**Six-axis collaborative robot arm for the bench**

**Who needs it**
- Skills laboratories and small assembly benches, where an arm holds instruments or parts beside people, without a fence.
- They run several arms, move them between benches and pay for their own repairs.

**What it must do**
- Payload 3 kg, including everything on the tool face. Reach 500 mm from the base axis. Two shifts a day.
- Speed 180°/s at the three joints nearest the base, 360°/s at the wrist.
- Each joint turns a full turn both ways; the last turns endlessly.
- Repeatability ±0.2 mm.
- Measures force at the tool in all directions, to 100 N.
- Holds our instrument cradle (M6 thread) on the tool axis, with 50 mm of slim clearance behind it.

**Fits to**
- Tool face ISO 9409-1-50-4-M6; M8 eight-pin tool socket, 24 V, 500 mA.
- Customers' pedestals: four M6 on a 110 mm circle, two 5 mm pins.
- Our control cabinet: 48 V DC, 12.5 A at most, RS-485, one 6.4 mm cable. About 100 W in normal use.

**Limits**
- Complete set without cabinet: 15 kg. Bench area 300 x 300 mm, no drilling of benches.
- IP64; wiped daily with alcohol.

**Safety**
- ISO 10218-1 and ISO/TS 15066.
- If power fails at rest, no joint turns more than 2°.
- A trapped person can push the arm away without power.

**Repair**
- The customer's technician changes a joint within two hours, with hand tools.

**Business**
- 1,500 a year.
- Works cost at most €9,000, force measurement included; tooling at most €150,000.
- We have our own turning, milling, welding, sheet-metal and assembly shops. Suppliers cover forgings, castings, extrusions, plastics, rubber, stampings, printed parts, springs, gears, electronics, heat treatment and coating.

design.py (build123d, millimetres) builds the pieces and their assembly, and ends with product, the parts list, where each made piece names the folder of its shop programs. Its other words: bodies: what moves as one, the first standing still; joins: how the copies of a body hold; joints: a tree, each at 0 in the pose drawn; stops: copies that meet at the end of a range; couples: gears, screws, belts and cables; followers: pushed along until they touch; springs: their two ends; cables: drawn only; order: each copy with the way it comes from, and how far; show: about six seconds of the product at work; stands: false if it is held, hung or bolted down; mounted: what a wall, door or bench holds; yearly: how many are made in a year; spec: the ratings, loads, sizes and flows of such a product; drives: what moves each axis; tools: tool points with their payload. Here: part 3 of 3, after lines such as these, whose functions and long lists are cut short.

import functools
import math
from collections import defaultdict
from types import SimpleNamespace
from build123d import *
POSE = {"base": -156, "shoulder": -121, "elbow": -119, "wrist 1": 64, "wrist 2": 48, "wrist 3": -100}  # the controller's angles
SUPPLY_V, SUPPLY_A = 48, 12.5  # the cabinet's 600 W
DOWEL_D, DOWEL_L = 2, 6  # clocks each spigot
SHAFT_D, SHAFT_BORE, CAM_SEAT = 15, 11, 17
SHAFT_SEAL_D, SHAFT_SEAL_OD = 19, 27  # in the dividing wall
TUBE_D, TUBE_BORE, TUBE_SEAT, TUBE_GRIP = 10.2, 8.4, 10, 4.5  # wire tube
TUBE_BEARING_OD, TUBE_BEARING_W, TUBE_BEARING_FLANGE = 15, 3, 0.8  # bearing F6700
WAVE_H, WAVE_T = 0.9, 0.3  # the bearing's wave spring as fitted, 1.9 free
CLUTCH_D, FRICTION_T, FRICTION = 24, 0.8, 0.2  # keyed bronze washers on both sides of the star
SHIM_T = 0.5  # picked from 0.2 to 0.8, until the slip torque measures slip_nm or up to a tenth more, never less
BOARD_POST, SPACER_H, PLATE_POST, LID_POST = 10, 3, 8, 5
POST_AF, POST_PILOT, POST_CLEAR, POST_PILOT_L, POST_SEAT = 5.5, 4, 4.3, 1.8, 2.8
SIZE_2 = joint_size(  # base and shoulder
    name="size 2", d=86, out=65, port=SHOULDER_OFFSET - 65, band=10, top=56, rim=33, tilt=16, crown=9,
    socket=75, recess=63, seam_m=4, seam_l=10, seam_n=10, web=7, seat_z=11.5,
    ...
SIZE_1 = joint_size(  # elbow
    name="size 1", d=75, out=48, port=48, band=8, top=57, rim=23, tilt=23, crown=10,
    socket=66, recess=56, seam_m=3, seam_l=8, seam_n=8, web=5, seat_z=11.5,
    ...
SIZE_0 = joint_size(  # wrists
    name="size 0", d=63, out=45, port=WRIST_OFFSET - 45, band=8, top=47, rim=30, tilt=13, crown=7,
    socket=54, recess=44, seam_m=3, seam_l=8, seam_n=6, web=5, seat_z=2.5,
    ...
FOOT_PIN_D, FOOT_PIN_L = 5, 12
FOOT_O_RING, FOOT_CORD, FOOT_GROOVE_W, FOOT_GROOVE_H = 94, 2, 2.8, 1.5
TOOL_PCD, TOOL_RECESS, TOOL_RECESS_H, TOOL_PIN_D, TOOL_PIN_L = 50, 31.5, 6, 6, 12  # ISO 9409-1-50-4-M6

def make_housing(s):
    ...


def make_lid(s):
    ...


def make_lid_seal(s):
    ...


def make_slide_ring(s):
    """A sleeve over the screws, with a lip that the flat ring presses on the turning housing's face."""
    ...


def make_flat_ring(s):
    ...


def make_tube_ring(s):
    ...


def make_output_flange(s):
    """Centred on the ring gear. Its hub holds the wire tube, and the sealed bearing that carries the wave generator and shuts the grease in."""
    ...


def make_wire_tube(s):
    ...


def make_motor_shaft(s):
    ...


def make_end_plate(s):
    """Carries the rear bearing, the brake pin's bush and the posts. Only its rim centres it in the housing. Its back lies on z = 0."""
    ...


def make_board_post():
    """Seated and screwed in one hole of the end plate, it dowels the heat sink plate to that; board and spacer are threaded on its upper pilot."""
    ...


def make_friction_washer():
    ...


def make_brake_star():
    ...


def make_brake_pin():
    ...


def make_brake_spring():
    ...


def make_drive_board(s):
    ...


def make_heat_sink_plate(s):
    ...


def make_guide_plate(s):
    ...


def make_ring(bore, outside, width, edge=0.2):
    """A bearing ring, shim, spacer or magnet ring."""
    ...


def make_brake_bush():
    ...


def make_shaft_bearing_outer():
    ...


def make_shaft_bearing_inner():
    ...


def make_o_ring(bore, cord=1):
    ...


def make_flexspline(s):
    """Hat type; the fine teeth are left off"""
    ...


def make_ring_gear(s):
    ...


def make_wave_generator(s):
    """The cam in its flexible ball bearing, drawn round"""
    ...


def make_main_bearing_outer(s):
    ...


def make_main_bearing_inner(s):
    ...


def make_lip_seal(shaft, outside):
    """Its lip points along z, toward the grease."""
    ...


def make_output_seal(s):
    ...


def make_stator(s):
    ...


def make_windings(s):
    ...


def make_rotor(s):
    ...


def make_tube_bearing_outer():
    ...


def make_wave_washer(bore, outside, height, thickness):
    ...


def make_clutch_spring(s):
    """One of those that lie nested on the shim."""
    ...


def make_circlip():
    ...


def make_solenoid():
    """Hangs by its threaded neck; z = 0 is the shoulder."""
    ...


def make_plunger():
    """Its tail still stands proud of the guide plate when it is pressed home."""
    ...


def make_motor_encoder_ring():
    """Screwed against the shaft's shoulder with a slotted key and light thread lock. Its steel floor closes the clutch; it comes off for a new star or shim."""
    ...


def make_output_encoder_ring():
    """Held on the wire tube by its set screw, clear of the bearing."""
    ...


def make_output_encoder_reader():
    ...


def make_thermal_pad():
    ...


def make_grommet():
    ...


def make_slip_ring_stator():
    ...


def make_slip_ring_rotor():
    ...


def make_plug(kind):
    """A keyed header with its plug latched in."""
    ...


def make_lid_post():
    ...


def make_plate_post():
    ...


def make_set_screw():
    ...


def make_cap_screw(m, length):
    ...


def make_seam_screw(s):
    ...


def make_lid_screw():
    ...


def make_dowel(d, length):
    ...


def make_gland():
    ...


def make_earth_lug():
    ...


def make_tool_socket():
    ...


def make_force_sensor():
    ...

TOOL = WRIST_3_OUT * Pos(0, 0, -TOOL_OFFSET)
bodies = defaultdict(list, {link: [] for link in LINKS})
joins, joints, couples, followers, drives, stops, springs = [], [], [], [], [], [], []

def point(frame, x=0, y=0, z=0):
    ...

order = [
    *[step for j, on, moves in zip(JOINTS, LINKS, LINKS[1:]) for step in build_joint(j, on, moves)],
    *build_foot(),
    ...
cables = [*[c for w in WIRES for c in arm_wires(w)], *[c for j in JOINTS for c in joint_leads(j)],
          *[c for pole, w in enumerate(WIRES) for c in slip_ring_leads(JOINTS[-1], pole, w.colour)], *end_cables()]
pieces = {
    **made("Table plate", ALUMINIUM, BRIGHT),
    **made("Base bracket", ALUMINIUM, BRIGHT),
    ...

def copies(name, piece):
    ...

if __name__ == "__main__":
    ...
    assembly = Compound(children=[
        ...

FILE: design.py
        *copies("Flange O-ring size 2", make_o_ring(SIZE_2.flange_o_ring)),  # Flange O-ring size 2
        *copies("Spigot O-ring size 2", make_o_ring(SIZE_2.spigot_o_ring)),  # Spigot O-ring size 2
        *copies("Housing size 1", make_housing(SIZE_1)),  # Housing size 1
        *copies("Lid size 1", make_lid(SIZE_1)),  # Lid size 1
        *copies("Lid seal size 1", make_lid_seal(SIZE_1)),  # Lid seal size 1
        *copies("Slide ring size 1", make_slide_ring(SIZE_1)),  # Slide ring size 1
        *copies("Flat ring size 1", make_flat_ring(SIZE_1)),  # Flat ring size 1
        *copies("Tube ring size 1", make_tube_ring(SIZE_1)),  # Tube ring size 1
        *copies("Output flange size 1", make_output_flange(SIZE_1)),  # Output flange size 1
        *copies("Wire tube size 1", make_wire_tube(SIZE_1)),  # Wire tube size 1
        *copies("Motor shaft size 1", make_motor_shaft(SIZE_1)),  # Motor shaft size 1
        *copies("End plate size 1", make_end_plate(SIZE_1)),  # End plate size 1
        *copies("Drive board size 1", make_drive_board(SIZE_1)),  # Drive board size 1
        *copies("Heat sink plate size 1", make_heat_sink_plate(SIZE_1)),  # Heat sink plate size 1
        *copies("Guide plate size 1", make_guide_plate(SIZE_1)),  # Guide plate size 1
        *copies("Flexspline size 1", make_flexspline(SIZE_1)),  # Flexspline size 1
        *copies("Ring gear size 1", make_ring_gear(SIZE_1)),  # Ring gear size 1
        *copies("Wave generator size 1", make_wave_generator(SIZE_1)),  # Wave generator size 1
        *copies("Main bearing outer size 1", make_main_bearing_outer(SIZE_1)),  # Main bearing outer size 1
        *copies("Main bearing inner size 1", make_main_bearing_inner(SIZE_1)),  # Main bearing inner size 1
        *copies("Stator size 1", make_stator(SIZE_1)),  # Stator size 1
        *copies("Windings size 1", make_windings(SIZE_1)),  # Windings size 1
        *copies("Rotor size 1", make_rotor(SIZE_1)),  # Rotor size 1
        *copies("Output seal size 1", make_output_seal(SIZE_1)),  # Output seal size 1
        *copies("Brim O-ring size 1", make_o_ring(SIZE_1.brim_o_ring)),  # Brim O-ring size 1
        *copies("Flange O-ring size 1", make_o_ring(SIZE_1.flange_o_ring)),  # Flange O-ring size 1
        *copies("Spigot O-ring size 1", make_o_ring(SIZE_1.spigot_o_ring)),  # Spigot O-ring size 1
        *copies("Housing size 0", make_housing(SIZE_0)),  # Housing size 0
        *copies("Lid size 0", make_lid(SIZE_0)),  # Lid size 0
        *copies("Lid seal size 0", make_lid_seal(SIZE_0)),  # Lid seal size 0
        *copies("Slide ring size 0", make_slide_ring(SIZE_0)),  # Slide ring size 0
        *copies("Flat ring size 0", make_flat_ring(SIZE_0)),  # Flat ring size 0
        *copies("Tube ring size 0", make_tube_ring(SIZE_0)),  # Tube ring size 0
        *copies("Output flange size 0", make_output_flange(SIZE_0)),  # Output flange size 0
        *copies("Wire tube size 0", make_wire_tube(SIZE_0)),  # Wire tube size 0
        *copies("Motor shaft size 0", make_motor_shaft(SIZE_0)),  # Motor shaft size 0
        *copies("End plate size 0", make_end_plate(SIZE_0)),  # End plate size 0
        *copies("Drive board size 0", make_drive_board(SIZE_0)),  # Drive board size 0
        *copies("Drive board wrist 3", make_drive_board(SIZE_0)),  # Drive board wrist 3
        *copies("Heat sink plate size 0", make_heat_sink_plate(SIZE_0)),  # Heat sink plate size 0
        *copies("Guide plate size 0", make_guide_plate(SIZE_0)),  # Guide plate size 0
        *copies("Flexspline size 0", make_flexspline(SIZE_0)),  # Flexspline size 0
        *copies("Ring gear size 0", make_ring_gear(SIZE_0)),  # Ring gear size 0
        *copies("Wave generator size 0", make_wave_generator(SIZE_0)),  # Wave generator size 0
        *copies("Main bearing outer size 0", make_main_bearing_outer(SIZE_0)),  # Main bearing outer size 0
        *copies("Main bearing inner size 0", make_main_bearing_inner(SIZE_0)),  # Main bearing inner size 0
        *copies("Stator size 0", make_stator(SIZE_0)),  # Stator size 0
        *copies("Windings size 0", make_windings(SIZE_0)),  # Windings size 0
        *copies("Rotor size 0", make_rotor(SIZE_0)),  # Rotor size 0
        *copies("Output seal size 0", make_output_seal(SIZE_0)),  # Output seal size 0
        *copies("Brim O-ring size 0", make_o_ring(SIZE_0.brim_o_ring)),  # Brim O-ring size 0
        *copies("Flange O-ring size 0", make_o_ring(SIZE_0.flange_o_ring)),  # Flange O-ring size 0
        *copies("Spigot O-ring size 0", make_o_ring(SIZE_0.spigot_o_ring)),  # Spigot O-ring size 0
        *copies("Brake star", make_brake_star()),  # Brake star
        *copies("Friction washer", make_friction_washer()),  # Friction washer
        *copies("Brake bush", make_brake_bush()),  # Brake bush
        *copies("Shaft seal", make_lip_seal(SHAFT_SEAL_D, SHAFT_SEAL_OD)),  # Shaft seal
        *copies("Foot O-ring", make_o_ring(FOOT_O_RING, FOOT_CORD)),  # Foot O-ring
        *copies("Set screw", make_set_screw()),  # Set screw
        *copies("Brake pin", make_brake_pin()),  # Brake pin
        *copies("Brake spring", make_brake_spring()),  # Brake spring
        *copies("Circlip", make_circlip()),  # Circlip
        *copies("Solenoid", make_solenoid()),  # Solenoid
        *copies("Tube bearing outer", make_tube_bearing_outer()),  # Tube bearing outer
        *copies("Output encoder ring", make_output_encoder_ring()),  # Output encoder ring
        *copies("Output encoder reader", make_output_encoder_reader()),  # Output encoder reader
        *copies("Thermal pad", make_thermal_pad()),  # Thermal pad
        *copies("Grommet", make_grommet()),  # Grommet
        *copies("Slip ring stator", make_slip_ring_stator()),  # Slip ring stator
        *copies("Slip ring rotor", make_slip_ring_rotor()),  # Slip ring rotor
        *copies("Earth washer", make_ring(4.3, 8, 0.5, 0)),  # Earth washer
        *copies("Earth lug", make_earth_lug()),  # Earth lug
        *copies("Tool socket", make_tool_socket()),  # Tool socket
        *copies("Force sensor", make_force_sensor()),  # Force sensor
        *copies("Lid screw", make_lid_screw()),  # Lid screw
        *copies("Solenoid plunger", make_plunger()),  # Solenoid plunger
        *copies("Cable gland", make_gland()),  # Cable gland
        *copies("Shaft bearing outer", make_shaft_bearing_outer()),  # Shaft bearing outer
        *copies("Shaft bearing inner", make_shaft_bearing_inner()),  # Shaft bearing inner
        *copies("Tube bearing inner", make_ring(TUBE_SEAT, 12, TUBE_BEARING_W)),  # Tube bearing inner
        *copies("Bearing wave spring", make_wave_washer(20, 23.8, WAVE_H, WAVE_T)),  # Bearing wave spring
        *copies("Brake wave washer size 2", make_clutch_spring(SIZE_2)),  # Brake wave washer size 2
        *copies("Brake wave washer size 1", make_clutch_spring(SIZE_1)),  # Brake wave washer size 1
        *copies("Brake wave washer size 0", make_clutch_spring(SIZE_0)),  # Brake wave washer size 0
        *copies("Brake shim", make_ring(SHAFT_D + 0.1, CLUTCH_D, SHIM_T, 0)),  # Brake shim
        *copies("Motor encoder ring", make_motor_encoder_ring()),  # Motor encoder ring
        *copies("Spacer", make_ring(POST_PILOT + 0.2, 7, SPACER_H, 0)),  # Spacer
        *copies("Power plug", make_plug("Power plug")),  # Power plug
        *copies("Motor plug", make_plug("Motor plug")),  # Motor plug
        *copies("Feed plug", make_plug("Feed plug")),  # Feed plug
        *copies("Brake plug", make_plug("Brake plug")),  # Brake plug
        *copies("Signal plug", make_plug("Signal plug")),  # Signal plug
        *copies("Encoder plug", make_plug("Encoder plug")),  # Encoder plug
        *copies("Tool plug", make_plug("Tool plug")),  # Tool plug
        *copies("Board post", make_board_post()),  # Board post
        *copies("Plate post", make_plate_post()),  # Plate post
        *copies("Lid post", make_lid_post()),  # Lid post
        *copies("Seam screw M4", make_seam_screw(SIZE_2)),  # Seam screw M4
        *copies("Seam screw M3", make_seam_screw(SIZE_0)),  # Seam screw M3
        *copies("Screw M2x4", make_cap_screw(2, 4)),  # Screw M2x4
        *copies("Screw M2.5x16", make_cap_screw(2.5, 16)),  # Screw M2.5x16
        *copies("Screw M3x5", make_cap_screw(3, 5)),  # Screw M3x5
        *copies("Screw M3x12", make_cap_screw(3, 12)),  # Screw M3x12
        *copies("Screw M3x20", make_cap_screw(3, 20)),  # Screw M3x20
        *copies("Screw M3x25", make_cap_screw(3, 25)),  # Screw M3x25
        *copies("Screw M4x8", make_cap_screw(4, 8)),  # Screw M4x8
        *copies("Screw M4x20", make_cap_screw(4, 20)),  # Screw M4x20
        *copies("Screw M6x16", make_cap_screw(6, 16)),  # Screw M6x16
        *copies("Screw M6x35", make_cap_screw(6, 35)),  # Screw M6x35
        *copies("Seam dowel", make_dowel(DOWEL_D, DOWEL_L)),  # Seam dowel
        *copies("Foot pin", make_dowel(FOOT_PIN_D, FOOT_PIN_L)),  # Foot pin
        *copies("Tool pin", make_dowel(TOOL_PIN_D, TOOL_PIN_L)),  # Tool pin
    ])

product = {
    "name": "Six-axis collaborative robot arm, 3 kg",
    "yearly": 1500,
    "pieces": pieces,
    "bodies": dict(bodies),
    "joins": joins,
    "joints": joints,
    "couples": couples,
    "followers": followers,
    # "rated" is the lesser of what the motor holds through the gear and the gear's mean torque. With the forearm level and the full payload the elbow is over it and under its peak: the controller limits the mean over a cycle.
    "drives": drives,
    "stops": stops,
    "springs": springs,
    "tools": [{"on": "Tool bracket-1", "at": point(TOOL), "payload_kg": 3}],  # sensor and holder count toward it
    # 48 V, 2 A in use and 12.5 A at most: from the cabinet, which holds its fuse and braking resistor, through the gland, then from board to board on the red and black wires and 13 A plugs.
    #   The controller plans each move within these 600 W; a bridge draws its motor's power from the rail, not its phase current.
    # 12 V, 0.6 A: made on each drive board for its gate driver. 3.3 V, 0.15 A: stepped down from that for its two processors, bus and encoders.
    # 24 V, 0.6 A: made on the tool board for the tool socket; its 48 V and bus cross wrist 3 on the 2 A slip ring, behind a 1 A fuse on wrist 3's drive board.
    # Motors: each on the three-phase bridge of its own board, by the yellow, green and blue leads; 8.4 A at peak torque in size 2, 4.2 A in size 1, 3.6 A in size 0.
    # Brakes: each solenoid between the 48 V and two low-side switches in series, one for each processor, by the red and black leads. They are released one after the other:
    #   the motor turns the tooth off the pin, the coil pulls in with 0.48 A for 0.1 s, and is then pulsed at one fifth duty.
    # Encoders: the motor's ring is read from the side by an angle sensor under the board, which is trimmed for that over SPI; the output's read head by the grey flat cable.
    # Bus: RS-485 on the white and black pair, terminated on the tool board; a board speaks only when the cabinet asks it. Earth: the green wire to its own screw in the base bracket.
    # Stop: the button on the pendant makes the cabinet slow the arm; its relay then cuts the 48 V and the bus, and lays the rail on the braking resistor. Two paths need no firmware:
    #   20 ms after the bus goes silent a timer on each board opens the gate driver's supply and the brake's lead, however high a sinking load holds the rail; under 40 V a zener shuts the 12 V off.
    #   Either way the bridges go dead and the six pins spring into their stars. Until then a suppressor diode on each board clamps the rail.
    # Force limit: the second processor reads both phase currents, both encoders and the rail for itself, reports them on the bus, and can trip the same timer.
    # Force sensor: its own cable outside the arm, to the laboratory's amplifier. The ranges are the bare arm's; while that cable is on, the wrists' limits in the controller are set to its slack.
    "cables": cables,
    "order": order,
    "show": [
        {"move": {"base": -14, "shoulder": -14, "elbow": 22, "wrist 1": -8, "wrist 2": 32}, "seconds": 1.2},
        {"move": {"base": 12, "shoulder": 12, "elbow": 8, "wrist 1": -38, "wrist 2": -8, "wrist 3": 90}, "seconds": 1.4},
        {"move": {"base": 60, "shoulder": 25, "elbow": 55, "wrist 1": -80, "wrist 2": 40, "wrist 3": -100}, "seconds": 1.8},
        {"move": {name: 0 for name in POSE}, "seconds": 1.6},
    ],
    "stands": False,
    "mounted": ["Table plate-1"],  # clamped to the table; the clamps are left off
    "spec": {
        "grams": 11000 + 1550 + 1050,  # the arm; table plate, sensor and holder are estimates
        "volts": SUPPLY_V, "watts": 100, "ip": 64,
        "loads": [{"on": "Tool bracket-1", "newtons": 30, "way": [0, 0, -1], "at": point(TOOL)}],
        "mates": [["Tool bracket-1", "PCD 50"], ["Base bracket-1", "PCD 110"]],
    },
}
